People with long or thick hair straighten it at home before work. Narrow irons make them go over each section several times, and a stiff cord winds up as they turn the wrist. They need a corded hair straightener: two hinged arms with wide heated plates, closed by one hand and opening by itself. It should be ready almost at once, press evenly on an uneven section of hair, and stay comfortable to hold. It is used daily on dry hair, often in a bathroom, and travels abroad. It sells at a middle price, so cost matters, but it must not feel cheap.

| Item | Target or limit |
|---|---|
| Volume | 300,000 a year |
| Flat heated face, each plate | at least 35 x 80 mm |
| Plate temperature | 185 °C, within 10 °C |
| Warm-up | 30 s at most, on any supply below |
| Supply | 100 to 240 V, 50/60 Hz |
| Mains plug | flat European two-pin, rated 2.5 A |
| Unevenness in a section of hair, to be taken up | at least 1.5 mm |
| Gap between plates at rest | 20 to 50 mm along their whole length |
| Squeeze to close, 70 mm from hinge | 10 N at most |
| Arm tips in line sideways | within 1.5 mm |
| Closed grip, 20 to 90 mm from hinge | 50 mm thick, 36 mm wide at most |
| Length with cord outlet | 310 mm at most |
| Mass without cord and plug | 300 g at most |
| Force at mid-plate, pressing on its face or prising the arms open | 30 N |
| Tug on the cord, in line with the iron | 60 N |
| Cord | turns without end |
| Grip surface after 20 minutes | 50 °C at most |
| Left idle | heating stops after 30 minutes |
| Safety | IEC 60335-1 and 60335-2-23, double insulated, no earth |

The designer's answer:

## What the brief loads and heats

Three demands shape the iron: heat within 30 s through a 2.5 A plug, plates that meet evenly, and a cord that turns for ever while carrying mains.

The worst mechanical case is prising the arms open. With 30 N at mid-plate, 167 mm ahead of the pivot, and an opening stop about 28 mm behind it, the stop takes 30 x 167 / 28 = 179 N. The spring adds 12 N.

## Arms that meet in the pivot's plane

The pivot lies in the plane where the plates meet. Each plate is 42 x 90 mm with rounded long edges, which leaves 38.8 mm flat. At 12° open, the plates stand 2 x 122 x sin 6° = 25.5 mm apart at the rear and 44 mm at the front.

The button is on the lower handle's inner face. The handles stay 5 mm apart when the plates meet, so the closing hand can't press it.

| Choice | Taken | Alternative, and why it loses |
|---|---|---|
| Opening spring | Torsion spring round the pivot | Compression spring between the handles: 40 mm from the pivot it needs 12 N and 8 mm of stroke, through both inner covers and over the control board |
| Plate mounting | Both plates float | Fixed plates: 2 mm of hair at mid-plate leaves 1.5 mm at the rear and 2.5 mm at the front |
| Pivot | Turned barrel in reamed bores | As-moulded bores with 0.1 mm play: the tips wander 2.3 mm |
| Heater | 60 ohm, power held down by the controller | 265 ohm, which gives 200 W at 230 V, gives only 54 W at 120 V |
| Swivel contacts | Pin inside a sleeve, gripped from the sides | Two flat rings pressed endwise: a tug on the cord changes their pressure |

## Thirty seconds through a 2.5 A plug

A plate weighs about 97 mm² x 90 mm x 2.7 g/cm³ = 24 g. Warming it by 165 K takes 3.6 kJ, and its 7 g heater takes 1.1 kJ. At 200 W that is 24 s, or an estimated 26 s with losses.

The controller leaves out mains waves to hold each heater to 200 W and the plug to 2.4 A. At 120 V that allows at most 288 W for both plates, so 30 s is out of reach there. The brief fixes the plug, and at 100 V the plates would have to weigh half as much. So this is a question for the buyer: may the start be slower on low mains, or may the iron have a plug rated for more current, with heaters to suit?

A sprung clip presses the heater on the plate with six tongues of about 6 N. Three layers of polyimide film insulate it. A thermistor sits in the plate itself, at mid-length, and a 240 °C one-shot fuse lies on the heater.

## Plates that give

Each plate slides by its rails into a carrier, which rests on two silicone pads 70 mm apart. The carrier can sink 1.0 mm before it meets the tray, and it can tilt. Tabs at both ends stop it on the way out. The plate stands 2.6 mm proud of its surround at the sides, so it still leads when pressed in.

The surround and handle covers lie next to the hot plate and are PPS. The shells behind are cheaper PBT, with about 7 mm of air between tray and shell at mid-plate.

## A hinge without wobble

The barrel is 4.97 mm in 5 H7 bores. The bores span 24 mm in the lower arm and 16.2 mm in the upper. Play of 0.03 mm moves the tips 0.03 x (1/24 + 1/16.2) x 226.5 = 0.7 mm; side play adds up to 0.2 mm. The screw seats on the barrel's end, so tightening it doesn't clamp the cheeks.

The spring, of 1.8 mm wire, gives 0.34 N·m open and 0.48 N·m closed. At 70 mm that is 4.9 to 6.9 N.

The upper tail rests on the swivel's housing as the opening stop. A rib of the shell stands under that saddle.

## A cord that turns without end

Two bronze U-contacts grip a 2 mm pin and a 7 mm sleeve on the cord's swivel. They sit on a small board that floats and follows the swivel. A fork of the lower shell stands behind a collar on the swivel and takes the tug, so the contacts don't. The cord leaves sideways, which gives its pull a lever to turn the swivel.

## Making 300,000 a year

| Pieces | Material | Process and what it asks |
|---|---|---|
| Shells | PBT-GF30 | Injection moulding; 1.8 mm wall, 0.7° draft on ribs, side slides at the hinge, bores reamed in line |
| Swivel cover, tail cover | PBT-GF30 | Injection moulding; a slide forms the swivel's bore |
| Surrounds, handle covers, carriers | PPS-GF40 | Injection moulding in hot tools; windows under the carrier's hooks |
| Plates | Aluminium 6063-T6 | Extruded, sawn, polished, ceramic coated; one section throughout |
| Heater clips, contacts | Stainless 301, phosphor bronze | Progressive die; generous bends |
| Spring | Spring steel | Coiled |
| Barrel | Brass C360 | Turned, tapped, hexagon broached |
| Bush | PA6 | Injection moulding |
| Hinge caps | ABS | Moulded, nickel plated |
| Swivel core, elbow | PA6-GF30, TPU | Moulded in turn over the wired contacts |
| Swivel pin, sleeve | Brass C260 | Headed from wire; sawn from tube; silver plated |
| Button, light ring | Polycarbonate | Injection moulding |
| Pads, wire separators | Silicone | Compression moulding |
| Boards | FR4 | Etched and soldered |

Heaters, their insulating sleeves, thermistors, fuses, the tactile switch, screws, washer, cord clamp and the cord with its mains plug are bought.

## Building it from the lower shell up

1. Build each plate with heater, fuse, clip, thermistor, wire separator and carrier.
2. Press pads into the lower shell, screw on its surround and slide in the carrier's front tab.
3. Add control board, button and light ring. Hook the handle cover's toes under the tray, swing it down and screw it.
4. Lay in spring and bush, then the socket board.
5. Slide the finished cord's swivel into the swivel cover from behind and screw that cover on from below.
6. Build the upper arm beside it on its leads, join the arms, and fit barrel, washer, screw and caps.

## Where it meets the brief and where it doesn't

| Target | Verdict |
|---|---|
| Volume | Processes chosen for it; not costed |
| Heated face | Met: 38.8 x 90 mm, against 35 x 80 mm |
| 185 °C ± 10 | To be tested; depends on firmware still to be written |
| Warm-up | **Missed on low mains**: estimated 26 s from 210 V up, 38 to 45 s at 120 V, 48 s at 100 V |
| Supply and plug | To be tested; the 2.4 A limit also rests on firmware |
| Uneven hair | To be tested: the plates can give 2.0 mm together, 1.0 mm each, but the pads' stiffness is not yet proven |
| Gap at rest | Met: 25.5 to 44 mm, within 20 to 50 mm |
| Squeeze | To be tested: 6.9 N at the closed end, up to 9 N when the hand also lifts the arm's weight; the spring's tolerance and the hinge's friction come on top, and if they pass 10 N the spring needs less preload |
| Tips in line | To be tested: play allows 0.9 mm, or 1.2 mm with bores at the top of H7, and any warp of the shells adds to it |
| Closed grip | Met: 45.3 x 32.4 mm, of 50 x 36 mm allowed |
| Length | Met: 226.5 + 54.5 = 281 mm; the limit is 310 mm |
| Mass | Estimated 250 g; to be weighed |
| 30 N at the plate | To be tested: an estimated 52 MPa in the upper shell is under half its strength for moments, but a lasting load has a margin of only 1.2; the shell's corners, and the swivel cover under 179 + 12 = 191 N, must first be worked out |
| 60 N tug | To be tested: fork sees about 60 MPa at its root, about half its strength, but the sharp corner there raises this and needs a radius; clamp and joints to be tested |
| Endless cord | Met: no stop in the swivel |
| Grip temperature | To be tested |
| Idle cut-off | To be tested with firmware |
| Safety standards | **Not met** until the heaters have their second cut-off; then to be tested |

Three weak spots remain. The swivel cover carries the spring's stop load whenever the iron lies open, and may creep; how far it sags under those 12 N, warm and over years, is still to be calculated. If control fails, the plate may reach an estimated 240 to 255 °C before the fuse ends it; PPS melts at 280 °C, so this needs an early test. A triac stuck on can put 240² / 60 = 960 W into a cold heater, so a second switch, with its own sensors and without the firmware, must cut off both heaters on too much heat or current. It costs room on the board and more leads through the hinge. The control board's mains capacitor must be an unusually thin one, 5 mm at most, to clear the shell.

Open points, not yet in the model that follows; all four hold up its release:

- the second cut-off for the heaters
- the buyer's answer on plug and warm-up
- the control board's circuit: only its button switch is drawn
- the radius at the root of the fork that takes the cord's tug

design.py (build123d, millimetres) builds the pieces and their assembly, and ends with product, the parts list, where each made piece names the folder of its shop programs. Its other words: bodies: what moves as one, the first standing still; joins: how the copies of a body hold; joints: a tree, each at 0 in the pose drawn; holds_by: the pair that keeps a setting, or hand, or load; lifted: off the floor for this move; stops: copies that meet at the end of a range; springs: their two ends; cables: drawn only; order: each copy with the way it comes from, and how far; show: about six seconds of the product at work; stands: false if it is held, hung or bolted down; bends: pressed aside as the other moves; yearly: how many are made in a year; spec: the ratings, loads, sizes and flows of such a product. Part 1 of 2:

FILE: design.py
"""Wide-plate hair straightener: two hinged arms with floating heated plates, and a swivel cord."""

import math
from bisect import bisect
from functools import cache
from itertools import accumulate, pairwise

from build123d import *


# The lines of an arm, as (x, size). Its origin is the pivot, its plate's face lies in z = 0 and its back toward -z.
TIP, TAIL, TIP_ROUND, TAIL_ROUND, END_POWER = -226.5, 34.5, 18, 20, 2.8
HALF_WIDTH = [(TIP, 25.8), (-125, 25.8), (-114, 24.6), (-105, 20.9), (-98, 17.8), (-90, 16.2), (-78, 15.6), (-35, 15.6), (0, 16.3), (TAIL, 16.3)]
RIM = [(TIP, -12.4), (-217, -8.2), (-208, -6), (-196, -5.5), (-125, -5.7), (-85, -6.6), (-50, -9), (-15, -12.5), (0, -13.2), (20, -12.2), (28, -12.7), (TAIL, -14)]
BACK = [(TIP, -14.8), (-215, -17), (-195, -18.7), (-155, -20.3), (-120, -21.3), (-40, -22.5), (-5, -22.7), (20, -20.4), (TAIL, -18)]
BEVEL = [(TIP, 0.6), (-88, 0.6), (-50, 1.7), (-10, 2.1), (15, 2.1), (TAIL, 3)]  # height of the glossy band along the rim
FULLNESS = [(TIP, 0.5), (-205, 0.68), (-110, 0.7), (-50, 0.5), (0, 0.36), (TAIL, 0.33)]  # of the back: 1 is an ellipse, 1/3 a parabola
FACE = [(TIP, -11.8), (-220, -5.4), (-215, -1.7), (-212, -1.1), (-205, -2.6), (-127, -2.6), (-121, -1),
        (-114.5, -2.6), (-100, -2.5), (8, -2.5), (16, -2.8), (24, -5.2), (30, -8.6), (TAIL, -12.8)]
SHOULDER = [(TIP, 9), (-220, 7), (-212, 3.5), (-120, 3.5), (-95, 5), (-50, 8), (-15, 9), (TAIL, 8)]  # width of the face's rounded edge
BEVEL_LEAN, SIDE_LEAN = 0.33, 0.12
TAIL_RAKE = [(TIP, 0), (15, 0), (TAIL, BEVEL_LEAN)]  # carries the bevel round the tail
STEP_X, STEP_ARC, STEP_DEPTH, STEP_CROWN, STEP_RAMP = -121, 21, 0.5, 34, 2.5  # the curved step across the back
SEAM = [(-121.6, 21.4), (-120, 22.3), (-117.5, 22.7), (-114.5, 23.6), (-113, 28)]  # between plate surround and handle cover
GAP = 0.15  # in seams
WALL, SKIN, RIB, DRAFT = 1.8, 1.6, 1.2, 0.7  # shells, covers, ribs
LAP_X, LAP_INSET, LAP_T, LAP_H = (-205, -14), 1.6, 1, 1  # a lip on the shell's rim stands in a rebate of surround and cover
OPEN, PIVOT_Z = 12, 29.6  # angle between the arms, height of the pivot

# Thread-forming screws and their bosses
SCREW_D, SCREW_L, SCREW_HEAD, SCREW_HEAD_H, BOSS, PILOT, PILOT_FLOOR, CLEAR = 2.2, 8, 4.2, 1.8, 4.8, 1.75, 1.2, 2.5
BOARD_SCREW_L, BOARD_SCREW_FLOOR = 6.5, 2  # these lie near the mains, and keep a thicker floor under them

# Plate
PLATE_X, PLATE_L, PLATE_W, PLATE_EDGE, PLATE_SKIRT = -167, 90, 42, 1.6, 3.2
PLATE_T, CHANNEL, RAIL, LIP, LIP_T, RAIL_Z = 1.6, 10.4, 1.2, 1.3, 1, -7.4  # rails on its back
GROOVE_D, GROOVE_WALL, GROOVE_MOUTH = 2, 1, 1.3  # beside each rail; one holds the thermistor
GROOVE_Y, GROOVE_Z = CHANNEL + RAIL + GROOVE_D / 2, -PLATE_T - GROOVE_D / 2
PLATE_FRONT, PLATE_REAR, PLATE_PLAY = PLATE_X - PLATE_L / 2, PLATE_X + PLATE_L / 2, 0.4

# Heater with its insulating wrap, thermistor, thermal fuse, their clip and the wire separator
VOLTS, HEATER_OHMS, HEATER_WATTS = 230, 60, 200  # ohms when cold; the heaters take full waves on low mains, and half waves in turn on high mains
MAINS_AMPS = 2.4  # the controller leaves out waves to keep to those watts, and to this current in the plug
HEATER, HEATER_X, TERMINAL_Y = (70, 20, 1.3), -172, 4.8  # its leads leave from the rear end
HEATER_FRONT, HEATER_REAR = HEATER_X - HEATER[0] / 2, HEATER_X + HEATER[0] / 2
SENSOR_D, SENSOR_L, FUSE = 2.1, 10, (14, 6, 2.4)  # both lie at the middle of the plate's length
WRAP_T, WRAP_MOUTH = 3 * 0.025, 8  # 0.13 K/W with its paste; shut in front, and so much longer than the heater behind, for creepage
HEATER_BACK = -PLATE_T - HEATER[2] - 2 * WRAP_T
CLIP_L, CLIP_W, CLIP_T, CLIP_Z, CLIP_PILOT, CLIP_PILOT_X = 80, 20.4, 0.4, RAIL_Z + LIP_T, 2, -36
TONGUE_L, TONGUE_SLOT, TONGUE_BEND, TONGUE_SKID = 12, 0.6, 2.4, (-20, 0.6)  # the tip is turned back, and bears on the wrap with its round
TONGUE_FREE = 1  # a free tongue stands so much higher than it sits: 6 N each on the heater, 4 N on the fuse
TONGUES = [(x, y, -1, 4.5, 0) for x in (-16, 8, 32) for y in (-5.75, 5.75)]  # root x, y, way along x, width, height of what lies under the tip
TONGUES += [(-12.5, 0, 1, 3, FUSE[2])]  # the fuse lies under this one, between the middle pair
FUSE_STOP_X, FUSE_STOP_W, FUSE_STOP = 10.5, 2, (45, 1.5)  # a tab behind the fuse takes the pull of its leads
SEPARATOR_T, SEPARATOR_SQUEEZE, SEPARATOR_HOLE, SEPARATOR_TAIL, SEPARATOR_NOSE, LEAD_Y = 2.5, 0.15, 1.3, (5, 3), (5, 1), 5.5
SEPARATOR_X, SEPARATOR_H = PLATE_X + (CLIP_L + SEPARATOR_T) / 2 + 0.05, -PLATE_T - CLIP_Z
SEPARATOR_Z, HEATER_Z = CLIP_Z + SEPARATOR_H / 2, (HEATER_BACK - PLATE_T) / 2

# Carrier, float pads and the tray of the plate surround
FLOAT, CARRIER_TOP, CARRIER_T = 1, -7.6, 1.2
CARRIER_BACK, CARRIER_IN = CARRIER_TOP - CARRIER_T, CHANNEL + RAIL + LIP + 0.15
CARRIER_HOOKS, HOOK_L, CARRIER_WINDOW, CARRIER_TAB, WIRE_NOTCH = (-35, 0, 35), 8, (46, 12), (2.5, 8), (4.5, 12)
PAD_X, PAD_SEAT, PAD_D, PAD_TOP, PAD_SPIGOT, PAD_SOCKET, PAD_WALL, PAD_SQUEEZE = (-202, -132), -13.6, 8.6, 5, 6, 5.5, 0.7, 0.5
TRAY_FLOOR, TRAY_T, TRAY_IN, LEDGE_Z, TRAY_SCREWS, BAY = CARRIER_BACK - FLOAT, 1.3, 14.7, -4.8, (-175, -150), (-139, 11)
TOE_Y, TOE_L, TOE_TOP = (16.6, 20.4), 3, LEDGE_Z - TRAY_T  # the handle cover's toes bear under the tray's ledges

# Hinge
CAP_R, CAP_FACE_R, CAP_Y, CAP_CHAMFER, CAP_WALL = 11.4, 10.2, 17.5, 1.4, 1.4
DRUM_R, NOTCH_R, SWING_R = 11.3, 11.7, 12  # the drum, and the notch for it in the lower and in the upper covers
HOOD_X, HOOD_Y, HOOD_TOP = 8.6, 9.55, {-1: 5.5, 1: 4}  # close the drum in front and behind
OUTER_CHEEK, INNER_CHEEK, INNER_CHEEK_R = (9.8, 12), (5.8, 8.1), 7
GUIDE_X, GUIDE_Y, GUIDE_TOP = 3.8, 8.3, 3  # ribs in the outer cheeks, which centre the inner ones
CATCH_X, CATCH_T, CATCH_W, CATCH_LEAD, BARB, BARB_RAMP, PRY_SLOT = 6.6, 1, 4, 1.3, 0.5, 0.15, (3, 0.7)  # the cap's two catches, and its slot for a blade
BARREL_D, BARREL_L, BARREL_HEAD, BARREL_EDGE, BARREL_TAP, BARREL_KEY = 4.97, 24.2, (8, 1.2), 0.5, 8, (2.55, 3)
PIVOT_BORE, PIVOT_CORED = 5, 4.6  # each shell's two bores are reamed H7 in line, which keeps the plates within 0.7 mm of each other
THREAD, THREAD_PITCH, TAP_DRILL = 3, 0.5, 2.5  # M3 in the barrel
WASHER = (3.2, 7, 0.5)  # ISO 7089 M3
BUSH_D, BUSH_L, BUSH_BORE, BUSH_LEAD = 8.8, 11.2, 5.2, 0.7
SPRING_WIRE, SPRING_R, SPRING_PITCH, SPRING_LEG, SPRING_SPLAY, SPRING_PRELOAD = 1.8, 5.6, 2, 13, 20, 30
SPRING_WIND = 4.5 * 360 - 2 * SPRING_SPLAY - OPEN
SEAT_X, SEAT_Y, SEAT_GUSSET = -9.4, (2.8, 6.2), 4  # rib under a leg of the spring
CRADLE_R, CRADLE_L = 7.1, 6  # a rib under the coil and two on the front hood keep it on the axis until the barrel is in
HOOD_RIBS = {-1: [(-3.2, -2.3), (2.3, 3.2)], 1: [(1.1, 2.1), (6.2, 7.2)]}  # the two on the rear hood are a channel for the upper arm's leads
COMB_Y, COMB_SLOT, COMB_Z = 7.1, 1.1, (-12.8, -8.6)  # a slotted rib grips these leads, clear of cheek and spring
TAB_X, TAB_HALF, TAB_TOP, TAB_T = 6, 2.3, -7.6, 1.4  # the covers' screw tabs inside the drum
WEB_X, WEB_TOP = 26, -11  # webs in line with the cheeks, which carry the load of the opening stop

# Button, light ring, sound holes
BUTTON_X, BUTTON_D, RING_D, BUTTON_Z = -86, 11.4, 14.4, -2.5
SIGN_R, SIGN_LINE, SIGN_DEPTH = 3.3, 1, 0.25
RING_FLANGE, RING_LEG, RING_STEP, BUTTON_FLANGE, BUTTON_WALL, BUTTON_PLAY = 16, 2.2, -5.2, 12.8, 1.2, 0.1
BUTTON_SKIRT = 4.5  # runs in the ring, and keeps the button from cocking
BUTTON_GATE_Y = BUTTON_FLANGE / 2 - 0.5  # a flat on the skirt keeps the gate's vestige clear of the ring
BUTTON_STROKE, FOOT_W = 0.8, 3.2  # two feet beside the switch keep the button from turning, and stop it on the board
BUTTON_PAD, BUTTON_PAD_GRIP, BUTTON_SOCKET = 3, 0.25, (4.8, 1.5)  # the pad gives after the click, and spares the switch
SOUND_X, SOUND_HOLES = -59.5, [(2.4, 1.5), (4.6, 1.2)]  # radius of each ring of six, hole

# Control board and its tactile switch
BOARD_X, BOARD_W, BOARD_T, BOARD_TOP, BOARD_SCREWS, BOARD_RESTS = (-116, -14.5), 22, 1.2, -11.4, (-95, -50), (-109, BUTTON_X, -22)
SWITCH_W, SWITCH_H, SWITCH_BODY, SWITCH_PLUNGER, SWITCH_SPAN, SWITCH_LEGS, SWITCH_TRAVEL = 6, 4.3, 3.5, 3.5, 9, 4.5, 0.25
BOARD_CORNER, WIRE_HOLE, SENSOR_HOLE = 1, 1.15, 0.6
BOARD_PADS = {"mains": [(-17, 8), (-17, -8)], "lower heater": [(-113, 8), (-113, -4.5)], "lower sensor": [(-103, 3.6), (-103, 0.8)],
              "upper heater": [(-29, 8), (-33, -9)], "upper sensor": [(-45.5, -1.4), (-45.5, 1.4)]}

# Swivel
SWIVEL_Z, TUBE_R, TUBE_END, TAIL_SEAM = -6.2, 8.6, 35.5, 28
ELBOW_END, ELBOW_END_R, ELBOW_EDGE, ELBOW_DISC = 54.5, 7.8, 1.3, 12
RELIEF_X, RELIEF_L, RELIEF_D, RELIEF_BLEND, RELIEF_DIP, CORD_D = 46, 41, (12, 8), 1.5, 29, 5.6
SLOT_FIRST, SLOT_PITCH, SLOT_COUNT, SLOT_W, SLOT_DEPTH = 10, 3.2, 9, 1.8, 0.9
VAULT_R, BORE_R, BORE_X, FORK_X, FORK_T = 7.1, 6.75, 26.8, 25.6, 1.6
NECK_R, COLLAR_R, COLLAR_X, NOSE_X, CORE_END = 4.5, 6, 22.8, 17.5, 50.5  # the plug's core
JOURNALS, KEY_X = [(6.65, 26.75, 28.75), (6.75, 33.6, 36.8)], (39, 40.6)  # its two rings in the housing's bore (radius, from, to), its flange in the elbow
CORE_D, CORE_Z, SHEATH_Y, SPUR_D, SPUR_L = 2.2, 1.3, 3, 8, 5.5  # the cord's 0.75 mm2 cores, the end of its sheath
PIN_D, PIN_X, PIN_EDGE, PIN_GROOVE, PIN_GROOVE_Z = 2, (13, 23.5), 0.2, 1.7, (7.5, 8.3)
CRIMP_D, CRIMP_L, CRIMP_BORE, CRIMP_DEPTH = 2.4, 4, 1.3, 3.3  # the pin's barrel for the live core, drawn before it is crimped
CLAMP_D, CLAMP_BORE, CLAMP_L, CLAMP_Y = 6.8, 5.2, 4, 6.5  # ring crimped on the cord, inside the elbow
SLEEVE_D, SLEEVE_WALL, SLEEVE_X, SLEEVE_L = 7, 0.5, 18.6, 10
TAG_MITRE, TAG_HOLE, TAG_HOLE_Z = 55, 1.3, 12  # the sleeve's slanted end is a tag; the neutral core is hooked through it and soldered
TAG_END = SLEEVE_X + SLEEVE_L + SLEEVE_D / 2 * math.tan(math.radians(TAG_MITRE))
CONTACT_T, CONTACT_W, CONTACT_H, CONTACT_LEAD, CONTACT_FLARE, CONTACT_BEND = 0.3, 3, 7.4, 1.4, 35, 0.6
CONTACT_PRESS, CONTACT_FREE = 0.1, 2  # a leaf is drawn so far into what it grips, and bent so many degrees further: 0.35 mm and 1 N in all
LEG_W, LEG_L, LEG_ROOT, LEG_BEND, LEG_PITCH, LEG_HOLE = 0.8, 1.2, 0.3, 0.9, 1.9, 1.4  # their solder legs, bent along the strip's grain
PIN_CONTACT, RING_CONTACT = (PIN_D, 15), (SLEEVE_D, 0)  # each is a U, whose leaves press against each other: what it grips, their lean
CONTACTS = [(15, -1), (20.5, 1)]  # x of each, and the way its legs lie
SOCKET_X, SOCKET_W, SOCKET_T, SOCKET_TOP, SOCKET_PADS = (11, 24.5), 12, 1, -13.6, [(15, 4.2), (20, -4.4)]
KEEPERS, KEEPER_GAP = (12.6, 21.6), 0.3  # ribs over the socket board, which floats and follows the plug
TAIL_SCREW_X, TAIL_SCREW_Y, TAIL_SCREW_Z = 17.5, 10, -14.9  # up through the lower shell
TAIL_POST = 7  # the posts lap over the cover's bosses, for creepage from the screws to the mains
WELL_X, WELL_Z = 21, -10  # screw in the saddle of the upper tail cover
SADDLE_RIB_X, SADDLE_RIB_W = (25.2, 29.5), 1.4  # stands under that saddle, and takes the opening stop's load into the shell
GUSSET_X, GUSSET_Y, GUSSET_Z = 24, 2.4, -13.4  # two gussets tie the saddle to the cover's end wall

# Europlug, CEE 7/16
PLUG_W, PLUG_FLAT, PLUG_H, PLUG_L, PLUG_SLEEVE, PLUG_PIN, PLUG_PIN_L, PLUG_PINS, PLUG_TIPS = 35.3, 26.1, 13.7, 34, 18, 4, 19, 18.6, 17.5

DEEP, SIDES, UP = -25, (-1, 1), (Align.CENTER, Align.CENTER, Align.MIN)
TAPER = math.tan(math.radians(DRAFT))


def line(points, x):
    """The value at x of a smooth curve that passes through the points and never overshoots them."""
    rates = [(v1 - v0) / (x1 - x0) for (x0, v0), (x1, v1) in pairwise(points)]
    slopes = [rates[0], *(2 * p * q / (p + q) if p * q > 0 else 0 for p, q in pairwise(rates)), rates[-1]]
    k = min(max(bisect([p[0] for p in points], x), 1), len(rates))
    (x0, v0), (x1, v1) = points[k - 1 : k + 1]
    t = (x - x0) / (x1 - x0)
    return v0 + (v1 - v0) * t * t * (3 - 2 * t) + (x1 - x0) * t * (1 - t) * (slopes[k - 1] * (1 - t) - slopes[k] * t)


def steep(points, x):
    """How much thicker a wall measures across the arm where this line slopes."""
    return math.hypot(1, (line(points, x + 2) - line(points, x - 2)) / 4)


def half_width(x, inset=0):
    end = max((TIP + TIP_ROUND - x) / (TIP_ROUND - inset), (x - TAIL + TAIL_ROUND) / (TAIL_ROUND - inset), 0)
    return (line(HALF_WIDTH, x) - inset * steep(HALF_WIDTH, x)) * (1 - end**END_POWER) ** (1 / END_POWER)


@cache
def stations(inset=0, count=90):
    """Places along the arm at even steps of its outline, and closer at both ends."""
    first, last = TIP + inset + 0.3, TAIL - inset - 0.15
    fine = [first + (last - first) * (1 - math.cos(k * math.pi / 4000)) / 2 for k in range(4001)]
    run = [0, *accumulate(math.hypot(b - a, half_width(b, inset) - half_width(a, inset)) for a, b in pairwise(fine))]
    return [fine[bisect(run, run[-1] * k / count + 1e-6) - 1] for k in (0, 0.1, 0.4, *range(1, count), count - 0.4, count - 0.1, count)]


@cache
def back(inset=0, rise=0, count=90):
    """The body of an arm's back, from the rim down; inset from its skin, and carried on above the rim by rise."""
    sections = []
    for x in stations(inset, count):
        half, rim, band = half_width(x, inset), line(RIM, x), max(line(BEVEL, x) - 0.8 * inset, 0.3)
        edge, crown = half - BEVEL_LEAN * band * min(half / 10, 1), band + (rim - line(BACK, x) - inset - band) * 4 / 3
        full = edge * line(FULLNESS, x)
        outline = [(-half, -rise), (-edge, band), (-full, crown), (full, crown), (edge, band), (half, -rise), (-half, -rise)]
        points = [Vector(x - line(TAIL_RAKE, x) * down, y, rim - down) for y, down in outline]
        sections.append(Wire([Edge.make_line(*points[:2]), Edge.make_bezier(*points[1:5]), *(Edge.make_line(a, b) for a, b in pairwise(points[4:]))]))
    return Solid.make_loft(sections)


@cache
def face(inset=0, drop=0):
    """The body of an arm's inner face, from the rim up; inset from its skin, and carried on below the rim by drop."""
    sections = []
    for x in stations(inset):
        half, top = half_width(x, inset), line(FACE, x) - inset * steep(FACE, x)
        rim = min(line(RIM, x) - inset / 3, top - 0.6)
        high, wide = top - rim, min(line(SHOULDER, x) - inset / 2, 0.7 * half)
        shoulder = [(half, rim), (half - SIDE_LEAN * min(high, half), rim + 0.6 * high), (half - wide / 2, top), (half - wide, top)]
        left, right = ([Vector(x, s * y, z) for y, z in shoulder] for s in SIDES)
        skirt = [Vector(x, s * (half + drop * TAPER), rim - drop) for s in (1, -1) if drop]
        sections.append(Wire([Edge.make_bezier(*left), Edge.make_line(left[-1], right[-1]), Edge.make_bezier(*right[::-1]),
                              *(Edge.make_line(a, b) for a, b in pairwise([right[0], *skirt, left[0]]))]))
    return Solid.make_loft(sections)


def rib(xs, ys, tip, root):
    """A drafted block: it spans xs and ys at the height tip, and widens toward root."""
    (x0, x1), (y0, y1) = sorted(xs), sorted(ys)
    ends = [(tip, 0), (root, abs(root - tip) * TAPER)]
    return Solid.make_loft([Wire.make_polygon([(x0 - g, y0 - g, z), (x1 + g, y0 - g, z), (x1 + g, y1 + g, z), (x0 - g, y1 + g, z)]) for z, g in ends], ruled=True)


def block(xs, ys=(-40, 40), zs=(DEEP, -DEEP)):
    (x0, x1), (y0, y1), (z0, z1) = sorted(xs), sorted(ys), sorted(zs)
    return Solid.make_box(x1 - x0, y1 - y0, z1 - z0, Plane((x0, y0, z0)))


def post(x, y, d, tip, root):
    """A drafted round boss, or its hole: d across at the height tip, and wider toward root."""
    return Solid.make_cone(d / 2, d / 2 + abs(root - tip) * TAPER, abs(root - tip), Plane((x, y, tip), z_dir=(0, 0, root - tip)))


def about(middle, size):
    return middle - size / 2, middle + size / 2


def across(r, y0, y1):
    """A cylinder about the pivot."""
    return Solid.make_cylinder(r, abs(y1 - y0), Plane((0, y0, 0), z_dir=(0, y1 - y0, 0)))


def swivel_cone(r, x0, x1):
    """A drafted cylinder about the swivel's axis: r at x0, and wider toward x1."""
    return Solid.make_cone(r, r + abs(x1 - x0) * TAPER, abs(x1 - x0), Plane((x0, 0, SWIVEL_Z), x_dir=(0, 0, -1), z_dir=(x1 - x0, 0, 0)))


def arch(r, ys, top=None):
    """A cheek or hood: round about the pivot above it, drafted below it and on both sides."""
    with BuildPart() as part:
        with BuildSketch(Plane.XZ):
            with BuildLine():
                ThreePointArc((-r, 0), (0, r), (r, 0))
                Polyline((r, 0), (r - DEEP * TAPER, DEEP), (DEEP * TAPER - r, DEEP), (-r, 0))
            make_face()
        extrude(amount=CAP_Y, both=True)
        top = top or r + 1
        add(rib((-2 * r, 2 * r), (min(ys) + top * TAPER, max(ys) - top * TAPER), top, DEEP - 1), mode=Mode.INTERSECT)
    return part.part


def turned(profile, axis=Axis.Z):
    """The solid that an outline of (radius, place along the axis) sweeps."""
    points = [(r, 0, h) if axis == Axis.Z else (h, 0, -r) for r, h in profile]
    return Solid.revolve(Face(Wire.make_polygon(points)), 360, axis)


@cache
def lap(side, play=0):
    """The lip along one side of a shell's rim, rooted in its wall; with play, the rebate that it stands in."""
    first, last = LAP_X[0] - 3 * play, LAP_X[1] + 3 * play
    out, inner, top = LAP_INSET - play, LAP_INSET + LAP_T + 10 * play, LAP_H + play
    outline = [(out, -0.4), (out + 0.1, top), (inner, top), (inner + 0.05, -3.2)]
    places = [first + (last - first) * k / 48 for k in range(49)]
    return Solid.make_loft([Wire.make_polygon([(x, side * half_width(x, inset), line(RIM, x) + z) for inset, z in outline]) for x in places])

# Shells
def step_scoop():
    """What the curved step takes off the back where the handle begins."""
    with BuildPart() as scoop:
        with Locations((STEP_X + STEP_ARC, 0, DEEP)):
            Cylinder(STEP_ARC, 12, align=UP)
        with Locations(Pos(STEP_X, 0, line(BACK, STEP_X) + STEP_DEPTH) * Rot(0, STEP_RAMP, 0) * Pos(0, 0, STEP_CROWN)):
            Cylinder(STEP_CROWN, 6 * STEP_ARC, rotation=(0, 90, 0), mode=Mode.SUBTRACT)
        add(block((TIP, STEP_X + STEP_ARC - 3)), mode=Mode.INTERSECT)
    return scoop.part


def shell(fittings, screws, holes):
    """An arm's back, with the seats of its plate and spring; fittings stand on its floor, with pilot holes at screws; holes are cut last."""
    tray = TRAY_FLOOR - TRAY_T
    with BuildPart() as inside:
        add([rib(about(SEAT_X, 1.4), SEAT_Y, -9, DEEP), rib((SEAT_X - SEAT_GUSSET, SEAT_X), about(sum(SEAT_Y) / 2, RIB), -9, DEEP)])
        with Locations(Rot(0, -SPRING_SPLAY, 0) * Pos(0, 0, -SPRING_R - SPRING_WIRE / 2)):
            Box(40, 40, 10, align=UP, mode=Mode.SUBTRACT)
        for x in PAD_X:
            add(post(x, 0, PAD_D, PAD_SEAT, DEEP))
            add(post(x, 0, PAD_SOCKET, DEEP, PAD_SEAT), mode=Mode.SUBTRACT)
        for x in TRAY_SCREWS:
            add([post(x, 0, BOSS, tray, DEEP), rib(about(x, 1), (-30, 30), tray, DEEP)])
        add([post(-TAB_X, 0, BOSS, TAB_TOP - TAB_T, DEEP), *fittings])
        add(back(WALL / 2, 30), mode=Mode.INTERSECT)
    with BuildPart() as part:
        add(back())
        add([back(WALL, 1), step_scoop()], mode=Mode.SUBTRACT)
        add([lap(s) for s in SIDES])
        add(inside.part)
        with Locations([(x, 0, line(BACK, x) + PILOT_FLOOR) for x in (-TAB_X, *TRAY_SCREWS, *screws)]):
            Cylinder(PILOT / 2, -DEEP, align=UP, mode=Mode.SUBTRACT)
        add(holes, mode=Mode.SUBTRACT)
    return part.part


def cheek_holes(side, outer, bore):
    """The pivot's bore through one cheek, and in an outer cheek the windows for the cap's catches."""
    holes = [across(bore / 2, side * (GUIDE_Y if outer else INNER_CHEEK[0] - 0.5), side * 50)]
    return holes + [block((s * (CATCH_X - 0.6), s * (CATCH_X + CATCH_T + 0.05)), (side * GUIDE_Y, side * 50), about(0, CATCH_W + 0.4)) for s in SIDES if outer]


def tail_screw_holes():
    return [post(TAIL_SCREW_X, s * TAIL_SCREW_Y, d, top, DEEP) for s in SIDES for d, top in ((SCREW_HEAD + 0.4, TAIL_SCREW_Z), (CLEAR, SOCKET_TOP + 0.5))]


def cradle():
    """The notch in the lower shell's tail, for the swivel's housing."""
    return swivel_cone(TUBE_R + GAP, TUBE_END + 1, BORE_X + 0.5)


@cache
def make_lower_shell(bore=PIVOT_BORE):
    board, socket = BOARD_TOP - BOARD_T, SOCKET_TOP - SOCKET_T
    with BuildPart() as fork:  # stands in the neck of the swivel plug and takes the cord's pull
        add(rib(about(FORK_X, FORK_T), about(0, 2 * BORE_R), SWIVEL_Z - 0.5, DEEP))
        add(swivel_cone(NECK_R + 0.15, FORK_X - 2, FORK_X + 2), mode=Mode.SUBTRACT)
    with BuildPart() as guides:  # for the spring's coil, and for the leads
        add([rib(about(0, CRADLE_L), about(0, 1.4), 0, DEEP), rib(about(0, RIB), (COMB_Y - 1.8, OUTER_CHEEK[0] + 1), COMB_Z[1], DEEP)])
        add([across(CRADLE_R, -5, 5), rib((-2, 2), about(COMB_Y, COMB_SLOT), COMB_Z[0], 0)], mode=Mode.SUBTRACT)
    fittings = [fork.part, guides.part, rib((-TAB_X, 0), about(0, RIB), TAB_TOP - TAB_T - 0.2, DEEP)]
    fittings += [*(post(x, 0, BOSS, board, DEEP) for x in BOARD_SCREWS), rib(about(SOCKET_X[0] - 0.7, 1), (-2, 2), SOCKET_TOP, DEEP)]
    fittings += [rib(about(x, 1.4), about(0, SOCKET_W), socket, DEEP) for x in (SOCKET_X[0] - 0.2, SOCKET_X[1] + 0.2)]
    holes = [cradle(), *tail_screw_holes(), *(post(x, 0, PILOT, line(BACK, x) + BOARD_SCREW_FLOOR, board + 1) for x in BOARD_SCREWS)]
    for s in SIDES:
        fittings.append(arch(DRUM_R, [s * y for y in OUTER_CHEEK]))
        fittings += [rib(about(end * GUIDE_X, 1), (s * GUIDE_Y, s * (OUTER_CHEEK[0] + 1)), GUIDE_TOP, DEEP) for end in SIDES]
        fittings += [rib(about(x, 1), (s * (BOARD_W / 2 - 2), s * 30), board, DEEP) for x in BOARD_RESTS]
        fittings.append(post(TAIL_SCREW_X, s * TAIL_SCREW_Y, TAIL_POST, WEB_TOP, DEEP))
        fittings.append(rib((DRUM_R - 1, WEB_X), (s * (OUTER_CHEEK[0] + 0.2), s * (OUTER_CHEEK[0] + 0.2 + RIB)), WEB_TOP, DEEP))
        holes += [*cheek_holes(s, True, bore), post(TAIL_SCREW_X, s * TAIL_SCREW_Y, BOSS + 0.3, SOCKET_TOP, WEB_TOP + 1)]
    return shell(fittings, (), holes)


@cache
def make_upper_shell(bore=PIVOT_BORE):
    fittings = [post(TAB_X, 0, BOSS, TAB_TOP - TAB_T, DEEP), post(WELL_X, 0, BOSS, WELL_Z - TAB_T, DEEP)]
    fittings += [arch(INNER_CHEEK_R, [s * y for y in INNER_CHEEK]) for s in SIDES]
    fittings += [rib((BOARD_SCREWS[1], WEB_X), about(s * sum(INNER_CHEEK) / 2, RIB), WEB_TOP, DEEP) for s in SIDES]
    fittings += [rib(about(x, 1), (-30, 30), line(BACK, x) + 5, DEEP) for x in BOARD_SCREWS]
    fittings += [rib((WELL_X, SADDLE_RIB_X[0] + 1), about(0, RIB), WELL_Z - TAB_T - 0.2, DEEP), rib(SADDLE_RIB_X, about(0, SADDLE_RIB_W), WELL_Z + 1, DEEP) - saddle(SKIN)]
    return shell(fittings, (TAB_X, WELL_X), cheek_holes(1, False, bore) + cheek_holes(-1, False, bore))


# Plate surround and covers
def head_zone(gap=0):
    """All that lies ahead of the seam between plate surround and handle cover."""
    seam = [(x + gap, y - gap) for x, y in SEAM]
    outline = [(TIP - 5, 28), (TIP - 5, -28), *((x, -y) for x, y in seam[::-1]), *seam]
    return Solid.extrude(Face(Wire.make_polygon([(x, y, DEEP) for x, y in outline])), (0, 0, -2 * DEEP))


def skin(zone):
    """A length of the arm's inner face, hollow."""
    with BuildPart() as part:
        add(face())
        add(face(SKIN, 2), mode=Mode.SUBTRACT)
        add(zone, mode=Mode.INTERSECT)
        add([lap(s, GAP) for s in SIDES], mode=Mode.SUBTRACT)
    return part.part


def tray_recess(grow=0):
    """The stepped recess for plate and carrier; with grow, the tray's outside."""
    front, rear = PLATE_FRONT - PLATE_PLAY - grow, PLATE_REAR - 0.2 if grow else PLATE_REAR + 15
    steps = ((PLATE_W / 2 + PLATE_PLAY, LEDGE_Z), (TRAY_IN, TRAY_FLOOR))
    return [rib((front - (floor - LEDGE_Z) * TAPER, rear), about(0, 2 * (half + grow)), floor - grow, 2) for half, floor in steps]


def tab_pocket():
    """The opening in the tray's front wall, under which the carrier's tab lies."""
    return rib((PLATE_FRONT - 4, PLATE_FRONT), about(0, CARRIER_TAB[1] + 0.5), CARRIER_TOP, DEEP)


@cache
def make_surround():
    with BuildPart() as tray:
        add(tray_recess(TRAY_T))
        add(face(SKIN / 2, 12), mode=Mode.INTERSECT)
    with BuildPart() as surround:
        add([skin(head_zone()), tray.part])
        add([*tray_recess(), tab_pocket()], mode=Mode.SUBTRACT)
        with BuildSketch(Plane.XY.offset(TRAY_FLOOR)):
            with Locations([(x, 0) for x in TRAY_SCREWS]):
                Circle(CLEAR / 2)
            with Locations((PAD_X[0], 0)):
                Circle(PAD_D / 2 + 0.5)
            with Locations((BAY[0] + 20, 0)):
                RectangleRounded(40, 2 * BAY[1], 3)
        extrude(amount=-2 * TRAY_T, mode=Mode.SUBTRACT)
    return surround.part


@cache
def hinge_cut(lower):
    """What the covers leave free for the hinge."""
    with BuildPart() as cut:
        if lower:
            add(rib(about(0, 2 * HOOD_X), about(0, 2 * OUTER_CHEEK[1]), TAB_TOP, -DEEP / 2))
            add([rib(about(0, 2 * NOTCH_R), (s * (HOOD_Y + 0.3), s * (OUTER_CHEEK[1] + 0.4)), -NOTCH_R - 1, -DEEP / 2) for s in SIDES])
        else:
            add(across(SWING_R, -CAP_Y, CAP_Y) & block((-20, 20), zs=(TAB_TOP, -DEEP)))
        radius, y = (NOTCH_R, OUTER_CHEEK[1]) if lower else (SWING_R, HOOD_Y - 0.2)
        add([across(radius, s * y, s * 20) for s in SIDES])
    return cut.part


def screw_tab(end, lower):
    """The tab by which a cover is screwed down inside the drum; end is -1 ahead of the pivot and 1 behind it."""
    return rib((end * (TAB_X - 2.5), end * (HOOD_X + SKIN if lower else SWING_R + 0.6)), about(0, 2 * TAB_HALF), TAB_TOP - TAB_T, BUTTON_Z - SKIN / 2)


def hood(end):
    return arch(DRUM_R, about(0, 2 * HOOD_Y), HOOD_TOP[end]) & block((end * (HOOD_X - 1), end * 20), zs=(BUTTON_Z - SKIN - 0.6, -DEEP))


def hood_ribs(end, root=BUTTON_Z - SKIN - 0.4):
    return [rib((end * (CRADLE_R + 0.15), end * (HOOD_X + 0.4)), ys, 1 - end, root) for ys in HOOD_RIBS[end]]


def plate_gap(reach=10):
    """The room ahead of the handle cover's front wall, down to its toes."""
    return rib((PLATE_REAR - reach, SEAM[0][0] + 0.1), about(0, PLATE_W), TOE_TOP, 2)


def handle_cover(lower):
    front = SEAM[0][0]
    with BuildPart() as wall:  # its lower edge holds the carrier's rear tab down
        add(rib((front - 0.1, front + 1.5), about(0, 2 * TOE_Y[1]), CARRIER_TOP, 0))
        add([rib((front - TOE_L, front + 1), [s * y for y in (TOE_Y[0], TOE_Y[1] - 0.3)], CARRIER_TOP, LEDGE_Z) for s in SIDES])
        add(face(SKIN / 2, 12), mode=Mode.INTERSECT)
        add(plate_gap(), mode=Mode.SUBTRACT)
    with BuildPart() as cover:
        add(skin(block((TIP, -GAP / 2), (-27, 27)) - head_zone(GAP)))
        add([wall.part, screw_tab(-1, lower), *([hood(-1)] if lower else [])])
        add([hinge_cut(lower), post(-TAB_X, 0, CLEAR, TAB_TOP - 2, TAB_TOP + 1)], mode=Mode.SUBTRACT)
    return cover.part


@cache
def make_lower_cover():
    with BuildPart() as cover:
        add([handle_cover(True), *hood_ribs(-1)])
        with BuildSketch():
            with Locations((BUTTON_X, 0)):
                Circle(RING_D / 2 + GAP)
            with Locations((SOUND_X, 0)):
                for radius, hole in SOUND_HOLES:
                    with PolarLocations(radius, 6):
                        Circle(hole / 2)
        extrude(amount=BUTTON_Z - 2 * SKIN, mode=Mode.SUBTRACT)
    return cover.part


@cache
def make_upper_cover():
    return handle_cover(False)


def tail_skin():
    return skin(block((GAP / 2, TAIL + 2)))


def tube(grow=0):
    """The outside of the swivel's housing."""
    return swivel_cone(TUBE_R + grow, TUBE_END, HOOD_X + 1)


def vault(grow=0):
    """The room under the swivel's housing, for the contacts."""
    r = VAULT_R + grow
    with BuildPart() as room:
        with BuildSketch(Plane.YZ):
            with BuildLine():
                ThreePointArc((-r, SWIVEL_Z), (0, SWIVEL_Z + r), (r, SWIVEL_Z))
                Polyline((r, SWIVEL_Z), (r + 0.3, DEEP), (-r - 0.3, DEEP), (-r, SWIVEL_Z))
            make_face()
        extrude(amount=TAIL)
        add(rib((HOOD_X + SKIN - grow, BORE_X - 0.1 + grow), (-20, 20), 5, DEEP - 1), mode=Mode.INTERSECT)
    return room.part


def swivel_bore():
    return swivel_cone(BORE_R, BORE_X - 1, TUBE_END + 40)


@cache
def make_swivel_cover():
    with BuildPart() as seam:
        add(rib((TAIL_SEAM - 0.4, TAIL_SEAM), (-20, 20), line(RIM, TAIL_SEAM) + 0.5, 0))
        add(face(0.25, 2), mode=Mode.SUBTRACT)
    with BuildPart() as bosses:
        add([post(TAIL_SCREW_X, s * TAIL_SCREW_Y, BOSS, SOCKET_TOP, 0) for s in SIDES])
        add(face(SKIN / 2, 12), mode=Mode.INTERSECT)
    with BuildPart() as cover:
        add(tail_skin())
        add(seam.part, mode=Mode.SUBTRACT)
        add([tube() - block((0, BORE_X - 0.1), zs=(SWIVEL_Z - 2, DEEP)), hood(1), bosses.part])
        add([vault(), swivel_bore(), hinge_cut(True), rib((0, HOOD_X + SKIN + 1), (-12, 12), BUTTON_Z - SKIN - 1, DEEP) & vault(3)], mode=Mode.SUBTRACT)
        add([rib(about(x, RIB), (s * (SOCKET_W / 2 - 1), s * TAIL_SCREW_Y), SOCKET_TOP + KEEPER_GAP, 0) & vault(SKIN / 2) for x in KEEPERS for s in SIDES])
        add(hood_ribs(1))
        with Locations([(TAIL_SCREW_X, s * TAIL_SCREW_Y, TAIL_SCREW_Z) for s in SIDES]):
            Cylinder(PILOT / 2, SCREW_L + 0.7, align=UP, mode=Mode.SUBTRACT)
    return cover.part


UPPER = Rot(0, OPEN, 0) * Rot(180, 0, 0)  # the upper arm as seen from the lower


def saddle(grow=0):
    """Where the upper tail rests on the swivel's housing, which stops the arms opening."""
    return UPPER.inverse() * swivel_cone(TUBE_R + grow, TUBE_END, 0)


def screw_well(grow=0):
    return post(WELL_X, 0, SCREW_HEAD + 0.4 + 2 * grow, WELL_Z - grow, 0)


@cache
def make_tail_cover():
    with BuildPart() as lining:
        add([saddle(SKIN), screw_well(TAB_T), *(rib((GUSSET_X, TAIL), about(s * GUSSET_Y, RIB), GUSSET_Z, 0) for s in SIDES)])
        add(face(SKIN / 2, 1), mode=Mode.INTERSECT)
        add(block((HOOD_X, TAIL)), mode=Mode.INTERSECT)
    with BuildPart() as cover:
        add([tail_skin(), lining.part, screw_tab(1, False)])
        add([saddle(), screw_well(), hinge_cut(False)], mode=Mode.SUBTRACT)
        add([post(x, 0, CLEAR, seat - 2, seat + 1) for x, seat in ((TAB_X, TAB_TOP), (WELL_X, WELL_Z))], mode=Mode.SUBTRACT)
    return cover.part


# Plate module
def plate_section():
    half, web, lip = PLATE_W / 2, CHANNEL + RAIL, RAIL_Z + LIP_T
    side = [(half, 0), (half, -PLATE_SKIRT), (half - PLATE_T, -PLATE_SKIRT), (half - PLATE_T, -PLATE_T), (web, -PLATE_T), (web, lip), (web + LIP, lip),
            (web + LIP, RAIL_Z), (CHANNEL - LIP, RAIL_Z), (CHANNEL - LIP, lip), (CHANNEL, lip), (CHANNEL, -PLATE_T)]
    with BuildSketch() as section:
        Polygon(*[(-y, z) for y, z in side], *side[::-1], align=None)
        fillet(section.vertices().group_by(Axis.Y)[-1], PLATE_EDGE)
        fillet([v for v in section.vertices() if any(math.dist((abs(v.X), v.Y), side[k]) < 0.01 for k in (1, 2, 3, 6, 7, 8, 9))], 0.4)
        with Locations([(s * GROOVE_Y, GROOVE_Z) for s in SIDES]):
            Circle(GROOVE_D / 2 + GROOVE_WALL)
            Circle(GROOVE_D / 2, mode=Mode.SUBTRACT)
        with Locations([(s * (web + GROOVE_MOUTH / 2), GROOVE_Z) for s in SIDES]):
            Rectangle(GROOVE_MOUTH, GROOVE_D + GROOVE_WALL, align=(Align.CENTER, Align.MAX), mode=Mode.SUBTRACT)
    return section.sketch


def make_plate():
    with BuildPart() as plate:
        with BuildSketch(Plane.YZ):
            add(plate_section())
        extrude(amount=PLATE_L / 2, both=True)
    return plate.part


def make_heater():
    with BuildPart() as heater:
        Box(*HEATER, align=UP)
    return heater.part


def make_wrap():
    with BuildPart() as wrap:
        with BuildSketch(Plane.YZ.offset(-2 * WRAP_T)):
            RectangleRounded(HEATER[1] + 2 * WRAP_T, HEATER[2] + 2 * WRAP_T, WRAP_T)
        extrude(amount=2 * WRAP_T + HEATER[0] + WRAP_MOUTH)
        with BuildSketch(Plane.YZ):
            Rectangle(*HEATER[1:])
        extrude(amount=HEATER[0] + WRAP_MOUTH, mode=Mode.SUBTRACT)
    return wrap.part


def make_sensor():
    with BuildPart() as sensor:
        Cylinder(SENSOR_D / 2, SENSOR_L, rotation=(0, 90, 0))
        fillet(sensor.faces().sort_by(Axis.X)[0].edges(), 0.6)
    return sensor.part


def make_thermal_fuse():
    with BuildPart() as fuse:
        Box(*FUSE, align=UP)
        fillet(fuse.edges().filter_by(Axis.X), 0.5)
    return fuse.part


def flange(t, radius, width, *runs):
    """A strip that leaves x = 0 along +x, on z = 0; each run is a bend (degrees toward +z) and the straight after it."""
    place, end = Pos(0, 0, t / 2), Plane.YZ * Face.make_rect(width, t)
    with BuildPart() as part:
        for angle, straight in runs:
            centre = Pos(0, 0, math.copysign(radius + t / 2, angle))
            revolve(place * end, Axis((0, 0, 0), (0, -angle, 0)).located(place * centre), abs(angle))
            place = place * centre * Rot(0, -angle, 0) * centre.inverse()
            extrude(place * end, straight, dir=Plane(place).x_dir)
            place = place * Pos(straight, 0, 0)
    return part.part


def flat_length(t, radius, *runs):
    return sum(math.radians(abs(angle)) * (radius + t / 2) + straight for angle, straight in runs)


def tongue_runs(under):
    """A tongue as it sits, with its round on the wrap."""
    rise, angle = HEATER_BACK - under - CLIP_Z - CLIP_T + 0.04, 0
    for _ in range(8):
        angle = math.asin((rise - (2 * TONGUE_BEND + CLIP_T) * (1 - math.cos(angle))) / TONGUE_L)
    return (math.degrees(angle), TONGUE_L), (TONGUE_SKID[0] - math.degrees(angle), TONGUE_SKID[1])


CLIP_TABS = [(*tongue[:4], tongue_runs(tongue[4])) for tongue in TONGUES] + [(FUSE_STOP_X, 0, -1, FUSE_STOP_W, [FUSE_STOP])]


def make_heater_clip():
    with BuildPart() as clip:
        with BuildSketch():
            Rectangle(CLIP_L, CLIP_W)
            for x, y, toward, width, runs in CLIP_TABS:
                window = flat_length(CLIP_T, TONGUE_BEND, *runs) + TONGUE_SLOT
                with Locations((x + toward * window / 2, y)):
                    Rectangle(window, width + 2 * TONGUE_SLOT, mode=Mode.SUBTRACT)
            with Locations((CLIP_PILOT_X, 0)):
                Circle(CLIP_PILOT / 2, mode=Mode.SUBTRACT)
        extrude(amount=CLIP_T)
        add([Pos(x, y) * Rot(0, 0, 90 - 90 * toward) * flange(CLIP_T, TONGUE_BEND, width, *runs) for x, y, toward, width, runs in CLIP_TABS])
    return clip.part

def make_separator():
    """Its nose lies in the wrap's mouth and its tail butts on the handle cover, so that heater and clip can't creep back."""
    with BuildPart() as separator:
        with BuildSketch():
            RectangleRounded(2 * (CHANNEL + SEPARATOR_SQUEEZE), SEPARATOR_H, 0.5)
            with Locations([(s * LEAD_Y, 0) for s in SIDES]):
                Circle(SEPARATOR_HOLE / 2, mode=Mode.SUBTRACT)
        extrude(amount=SEPARATOR_T / 2, both=True)
        add(rib(*(about(0, size) for size in SEPARATOR_TAIL), PLATE_REAR - SEPARATOR_X, 0))
        add(rib(about(0, SEPARATOR_NOSE[0]), about(HEATER_Z - SEPARATOR_Z, SEPARATOR_NOSE[1]), HEATER_REAR + 0.05 - SEPARATOR_X, 0))
    return separator.part


def hook_windows():
    """Openings in the carrier's floor, through which the undersides of its hooks are moulded."""
    return [rib(about(x, HOOK_L + 0.6), (s * (CHANNEL + RAIL - 0.1), s * (CARRIER_IN + 0.2)), CLIP_Z + 0.1, DEEP) for x in CARRIER_HOOKS for s in SIDES]


def make_carrier():
    length, hook = PLATE_L - 0.2, CLIP_Z + 0.1
    with BuildPart() as carrier:
        with BuildSketch(Plane.XY.offset(CARRIER_BACK)):
            Rectangle(length, 2 * (CARRIER_IN + 1))
            RectangleRounded(length + 2 * CARRIER_TAB[0], CARRIER_TAB[1], 1)
            RectangleRounded(*CARRIER_WINDOW, 2, mode=Mode.SUBTRACT)
            with Locations([(length / 2, s * (CARRIER_TAB[1] + WIRE_NOTCH[1]) / 2) for s in SIDES]):
                RectangleRounded(2 * WIRE_NOTCH[0], WIRE_NOTCH[1], 1, mode=Mode.SUBTRACT)
        extrude(amount=CARRIER_T)
        for s in SIDES:
            add(rib((-length / 2, length / 2 - WIRE_NOTCH[0] - 0.1), (s * (CARRIER_IN + 0.05), s * (CARRIER_IN + 1.3)), hook + RIB, CARRIER_BACK))
            add([rib(about(x, HOOK_L), (s * (CHANNEL + RAIL + 0.2), s * (CARRIER_IN + 0.5)), hook + RIB, hook) for x in CARRIER_HOOKS])
        stop = HEATER_FRONT - 2 * WRAP_T - PLATE_X - 0.05  # keeps heater and clip from sliding forward
        add(rib((stop - RIB, stop - 0.1), (-CHANNEL / 2, CHANNEL / 2), -PLATE_T - 0.3, CARRIER_TOP))
        add(hook_windows(), mode=Mode.SUBTRACT)
    return carrier.part


def make_float_pad():
    high, spigot = CARRIER_BACK - PAD_SEAT + PAD_SQUEEZE, PAD_SPIGOT / 2
    with BuildPart() as pad:
        add(turned([(0, high), (PAD_TOP / 2, high), (spigot + 0.4, 1), (PAD_D / 2, 1), (PAD_D / 2, 0), (spigot, 0), (spigot, -1.5),
                    (spigot - PAD_WALL, -1.5), (spigot - PAD_WALL, 1), (PAD_TOP / 2 - PAD_WALL, high - 1), (0, high - 1)]))
    return pad.part


# Hinge
def make_barrel():
    head_d, head_t = BARREL_HEAD
    with BuildPart() as barrel:
        Cylinder(BARREL_D / 2, BARREL_L, align=UP)
        chamfer(barrel.faces().sort_by(Axis.Z)[-1].edges(), BARREL_EDGE)
        with Locations((0, 0, -head_t)):
            Cylinder(head_d / 2, head_t, align=UP)
        with Locations((0, 0, BARREL_L)):
            CounterBoreHole(TAP_DRILL / 2, THREAD / 2, BARREL_TAP)
        with BuildSketch(Plane.XY.offset(-head_t)):  # for a 2.5 mm hexagon key, which holds it while the screw is tightened
            RegularPolygon(BARREL_KEY[0] / 2, 6, major_radius=False)
        extrude(amount=BARREL_KEY[1], mode=Mode.SUBTRACT)
    return barrel.part


def make_bush():
    with BuildPart() as bush:
        add(post(0, 0, BUSH_D - 0.2, BUSH_L / 2, -BUSH_L / 2))
        add(post(0, 0, BUSH_BORE, BUSH_L / 2, -BUSH_L / 2), mode=Mode.SUBTRACT)
        chamfer(bush.edges().filter_by(GeomType.CIRCLE).sort_by(SortBy.RADIUS)[:2], BUSH_LEAD)
    return bush.part


@cache
def spring_path():
    height = SPRING_PITCH * SPRING_WIND / 360
    coil = Edge.make_helix(SPRING_PITCH, height, SPRING_R, center=(0, 0, -height / 2))
    first, last = (Vector((coil % t).X, (coil % t).Y).normalized() * SPRING_LEG for t in (0, 1))
    return [Edge.make_line(coil @ 0 - first, coil @ 0), coil, Edge.make_line(coil @ 1, coil @ 1 + last)]


def make_spring():
    leg = spring_path()[0]
    with BuildPart() as spring:
        with BuildSketch(Plane(leg @ 0, z_dir=leg % 0)):
            Circle(SPRING_WIRE / 2)
        sweep(path=Wire(spring_path()))
    return spring.part


CAP_SEAT = OUTER_CHEEK[1] + 0.15
CAP_H, CATCH_DEPTH = CAP_Y - CAP_SEAT, CAP_SEAT - OUTER_CHEEK[0] + 0.05


def pry_slot():
    return block((CAP_WALL + 0.3 - CAP_R, -2 * CAP_R), about(0, PRY_SLOT[0]), (-1, PRY_SLOT[1]))


def make_cap():
    inner, roof, out, end = CAP_R - CAP_WALL, CAP_H - CAP_WALL, CATCH_X + CATCH_T, -CATCH_DEPTH - CATCH_LEAD
    with BuildPart() as cap:
        add(turned([(0, CAP_H), (CAP_FACE_R, CAP_H), (CAP_R - 0.1, CAP_H - CAP_CHAMFER), (CAP_R, 0),
                    (inner, 0), (inner - 0.1, roof - 0.6), (inner - 0.7, roof), (0, roof)]))
        fillet(cap.faces().sort_by(Axis.Z)[-1].edges(), 0.5)
        with BuildSketch(Plane.XZ):
            Polygon((CATCH_X - 0.1, roof + 0.1), (CATCH_X, end), (out - 0.1, end), (out + BARB, -CATCH_DEPTH - BARB_RAMP - 0.1), (out + BARB, -CATCH_DEPTH - BARB_RAMP),
                    (out, -CATCH_DEPTH), (out, 0), (out + BARB, 0), (out + BARB + 0.05, roof + 0.1), align=None)
            mirror(about=Plane.YZ)
        extrude(amount=CATCH_W / 2, both=True)
        for s in SIDES:  # draft on the catches' sides
            add(rib((-CAP_R, CAP_R), (s * (CATCH_W / 2 + 2), s * CATCH_W / 2), roof, DEEP) & post(0, 0, 2 * inner - 2, roof + 1, DEEP), mode=Mode.SUBTRACT)
        add(pry_slot(), mode=Mode.SUBTRACT)
    return cap.part


# Controls
def make_light_ring():
    top, under, bore = BUTTON_Z - BOARD_TOP, BUTTON_Z - SKIN - BOARD_TOP - BUTTON_PLAY, BUTTON_D / 2 + BUTTON_PLAY
    step, room = RING_STEP - BOARD_TOP, BUTTON_FLANGE / 2 + BUTTON_PLAY
    with BuildPart() as ring:
        add(turned([(bore, top), (RING_D / 2, top), (RING_D / 2, under), (RING_FLANGE / 2, under), (RING_FLANGE / 2, step - 0.3),
                    (RING_FLANGE / 2 - 0.2, 0), (room + step * TAPER, 0), (room, step), (bore, step)]))
        add(rib((-RING_D, RING_D), about(0, BUTTON_D), RING_LEG, -1), mode=Mode.SUBTRACT)  # leaves two feet; the lamps lie under the wall between them
    return ring.part


BUTTON_TOP, BUTTON_FLANGE_Z = (z - BOARD_TOP - SWITCH_H for z in (BUTTON_Z, RING_STEP - BUTTON_PLAY))  # above the switch
BUTTON_ROOF = BUTTON_TOP - BUTTON_WALL - SIGN_DEPTH


def make_button():
    top, flange_z, hem, roof, r = BUTTON_TOP, BUTTON_FLANGE_Z, BUTTON_FLANGE_Z - BUTTON_SKIRT, BUTTON_ROOF, BUTTON_D / 2
    socket, mouth, bore = BUTTON_SOCKET[0] / 2, roof - BUTTON_SOCKET[1], (BUTTON_PAD - BUTTON_PAD_GRIP) / 2
    with BuildPart() as button:
        add(turned([(0, top), (r, top), (r, flange_z), (BUTTON_FLANGE / 2, flange_z), (BUTTON_FLANGE / 2 + BUTTON_SKIRT * TAPER, hem),
                    (r - BUTTON_WALL + 0.1, hem), (r - BUTTON_WALL, roof), (socket, roof), (socket, mouth), (bore, mouth), (bore, roof), (0, roof)]))
        fillet(button.faces().sort_by(Axis.Z)[-1].edges(), 0.3)
        add(rib(about(0, BUTTON_FLANGE), (BUTTON_GATE_Y, BUTTON_FLANGE), hem, top), mode=Mode.SUBTRACT)
        add([rib((s * (SWITCH_W / 2 + 0.25), s * (r - BUTTON_WALL + 0.3)), about(0, FOOT_W), BUTTON_STROKE - SWITCH_H, roof) for s in SIDES])
        with BuildSketch(Plane.XY.offset(top)):  # the power sign
            Circle(SIGN_R + SIGN_LINE / 2)
            Circle(SIGN_R - SIGN_LINE / 2, mode=Mode.SUBTRACT)
            with Locations((-SIGN_R, 0)):
                Rectangle(SIGN_R, 3 * SIGN_LINE, mode=Mode.SUBTRACT)
            with Locations((-0.6 * SIGN_R, 0)):
                SlotOverall(1.5 * SIGN_R, SIGN_LINE)
        extrude(amount=-SIGN_DEPTH, mode=Mode.SUBTRACT)
    return button.part


def make_button_pad():
    with BuildPart() as pad:
        Cylinder(BUTTON_PAD / 2, BUTTON_ROOF, align=UP)
        chamfer(pad.edges().filter_by(GeomType.CIRCLE), 0.3)
    return pad.part


def make_switch_body():
    with BuildPart() as body:
        Box(SWITCH_W, SWITCH_W, SWITCH_BODY, align=UP)
        with GridLocations(0, SWITCH_LEGS, 1, 2):
            Box(SWITCH_SPAN, 0.7, 0.3, align=UP)
        with Locations((0, 0, SWITCH_BODY)):
            Cylinder(SWITCH_PLUNGER / 2 + 0.1, 2.6, mode=Mode.SUBTRACT)
    return body.part


def make_switch_plunger():
    with BuildPart() as plunger:
        with Locations((0, 0, SWITCH_BODY - 0.8)):
            Cylinder(SWITCH_PLUNGER / 2, SWITCH_H - SWITCH_BODY + 0.8, align=UP)
    return plunger.part


BOARD_MID, SOCKET_MID = sum(BOARD_X) / 2, sum(SOCKET_X) / 2
CONTACT_HOLES = [[(x + toward * (CONTACT_W / 2 + LEG_ROOT + LEG_BEND - CONTACT_T / 2), y) for y in about(0, LEG_PITCH)] for x, toward in CONTACTS]


def make_control_board():
    with BuildPart() as board:
        with BuildSketch():
            RectangleRounded(BOARD_X[1] - BOARD_X[0], BOARD_W, BOARD_CORNER)
            with Locations([(x - BOARD_MID, 0) for x in BOARD_SCREWS]):
                Circle(CLEAR / 2, mode=Mode.SUBTRACT)
            for name, pads in BOARD_PADS.items():
                with Locations([(x - BOARD_MID, y) for x, y in pads]):
                    Circle((SENSOR_HOLE if "sensor" in name else WIRE_HOLE) / 2, mode=Mode.SUBTRACT)
        extrude(amount=BOARD_T)
    return board.part


def make_socket_board():
    with BuildPart() as board:
        with BuildSketch():
            RectangleRounded(SOCKET_X[1] - SOCKET_X[0], SOCKET_W, BOARD_CORNER)
            for hole, places in ((LEG_HOLE, sum(CONTACT_HOLES, [])), (WIRE_HOLE, SOCKET_PADS)):
                with Locations([(x - SOCKET_MID, y) for x, y in places]):
                    Circle(hole / 2, mode=Mode.SUBTRACT)
        extrude(amount=SOCKET_T)
    return board.part


# Swivel
def contact_floor(d, lean):
    """The flat between the leaves of a contact, with which each leaf stands CONTACT_PRESS inside what it grips."""
    high, lean = SWIVEL_Z - SOCKET_TOP - CONTACT_T - CONTACT_BEND, math.radians(lean)
    return 2 * (d / 2 - CONTACT_PRESS - CONTACT_BEND + high * math.sin(lean)) / math.cos(lean)


def leaf_runs(lean):
    return (90 + lean, CONTACT_H), (-lean - CONTACT_FLARE, CONTACT_LEAD)
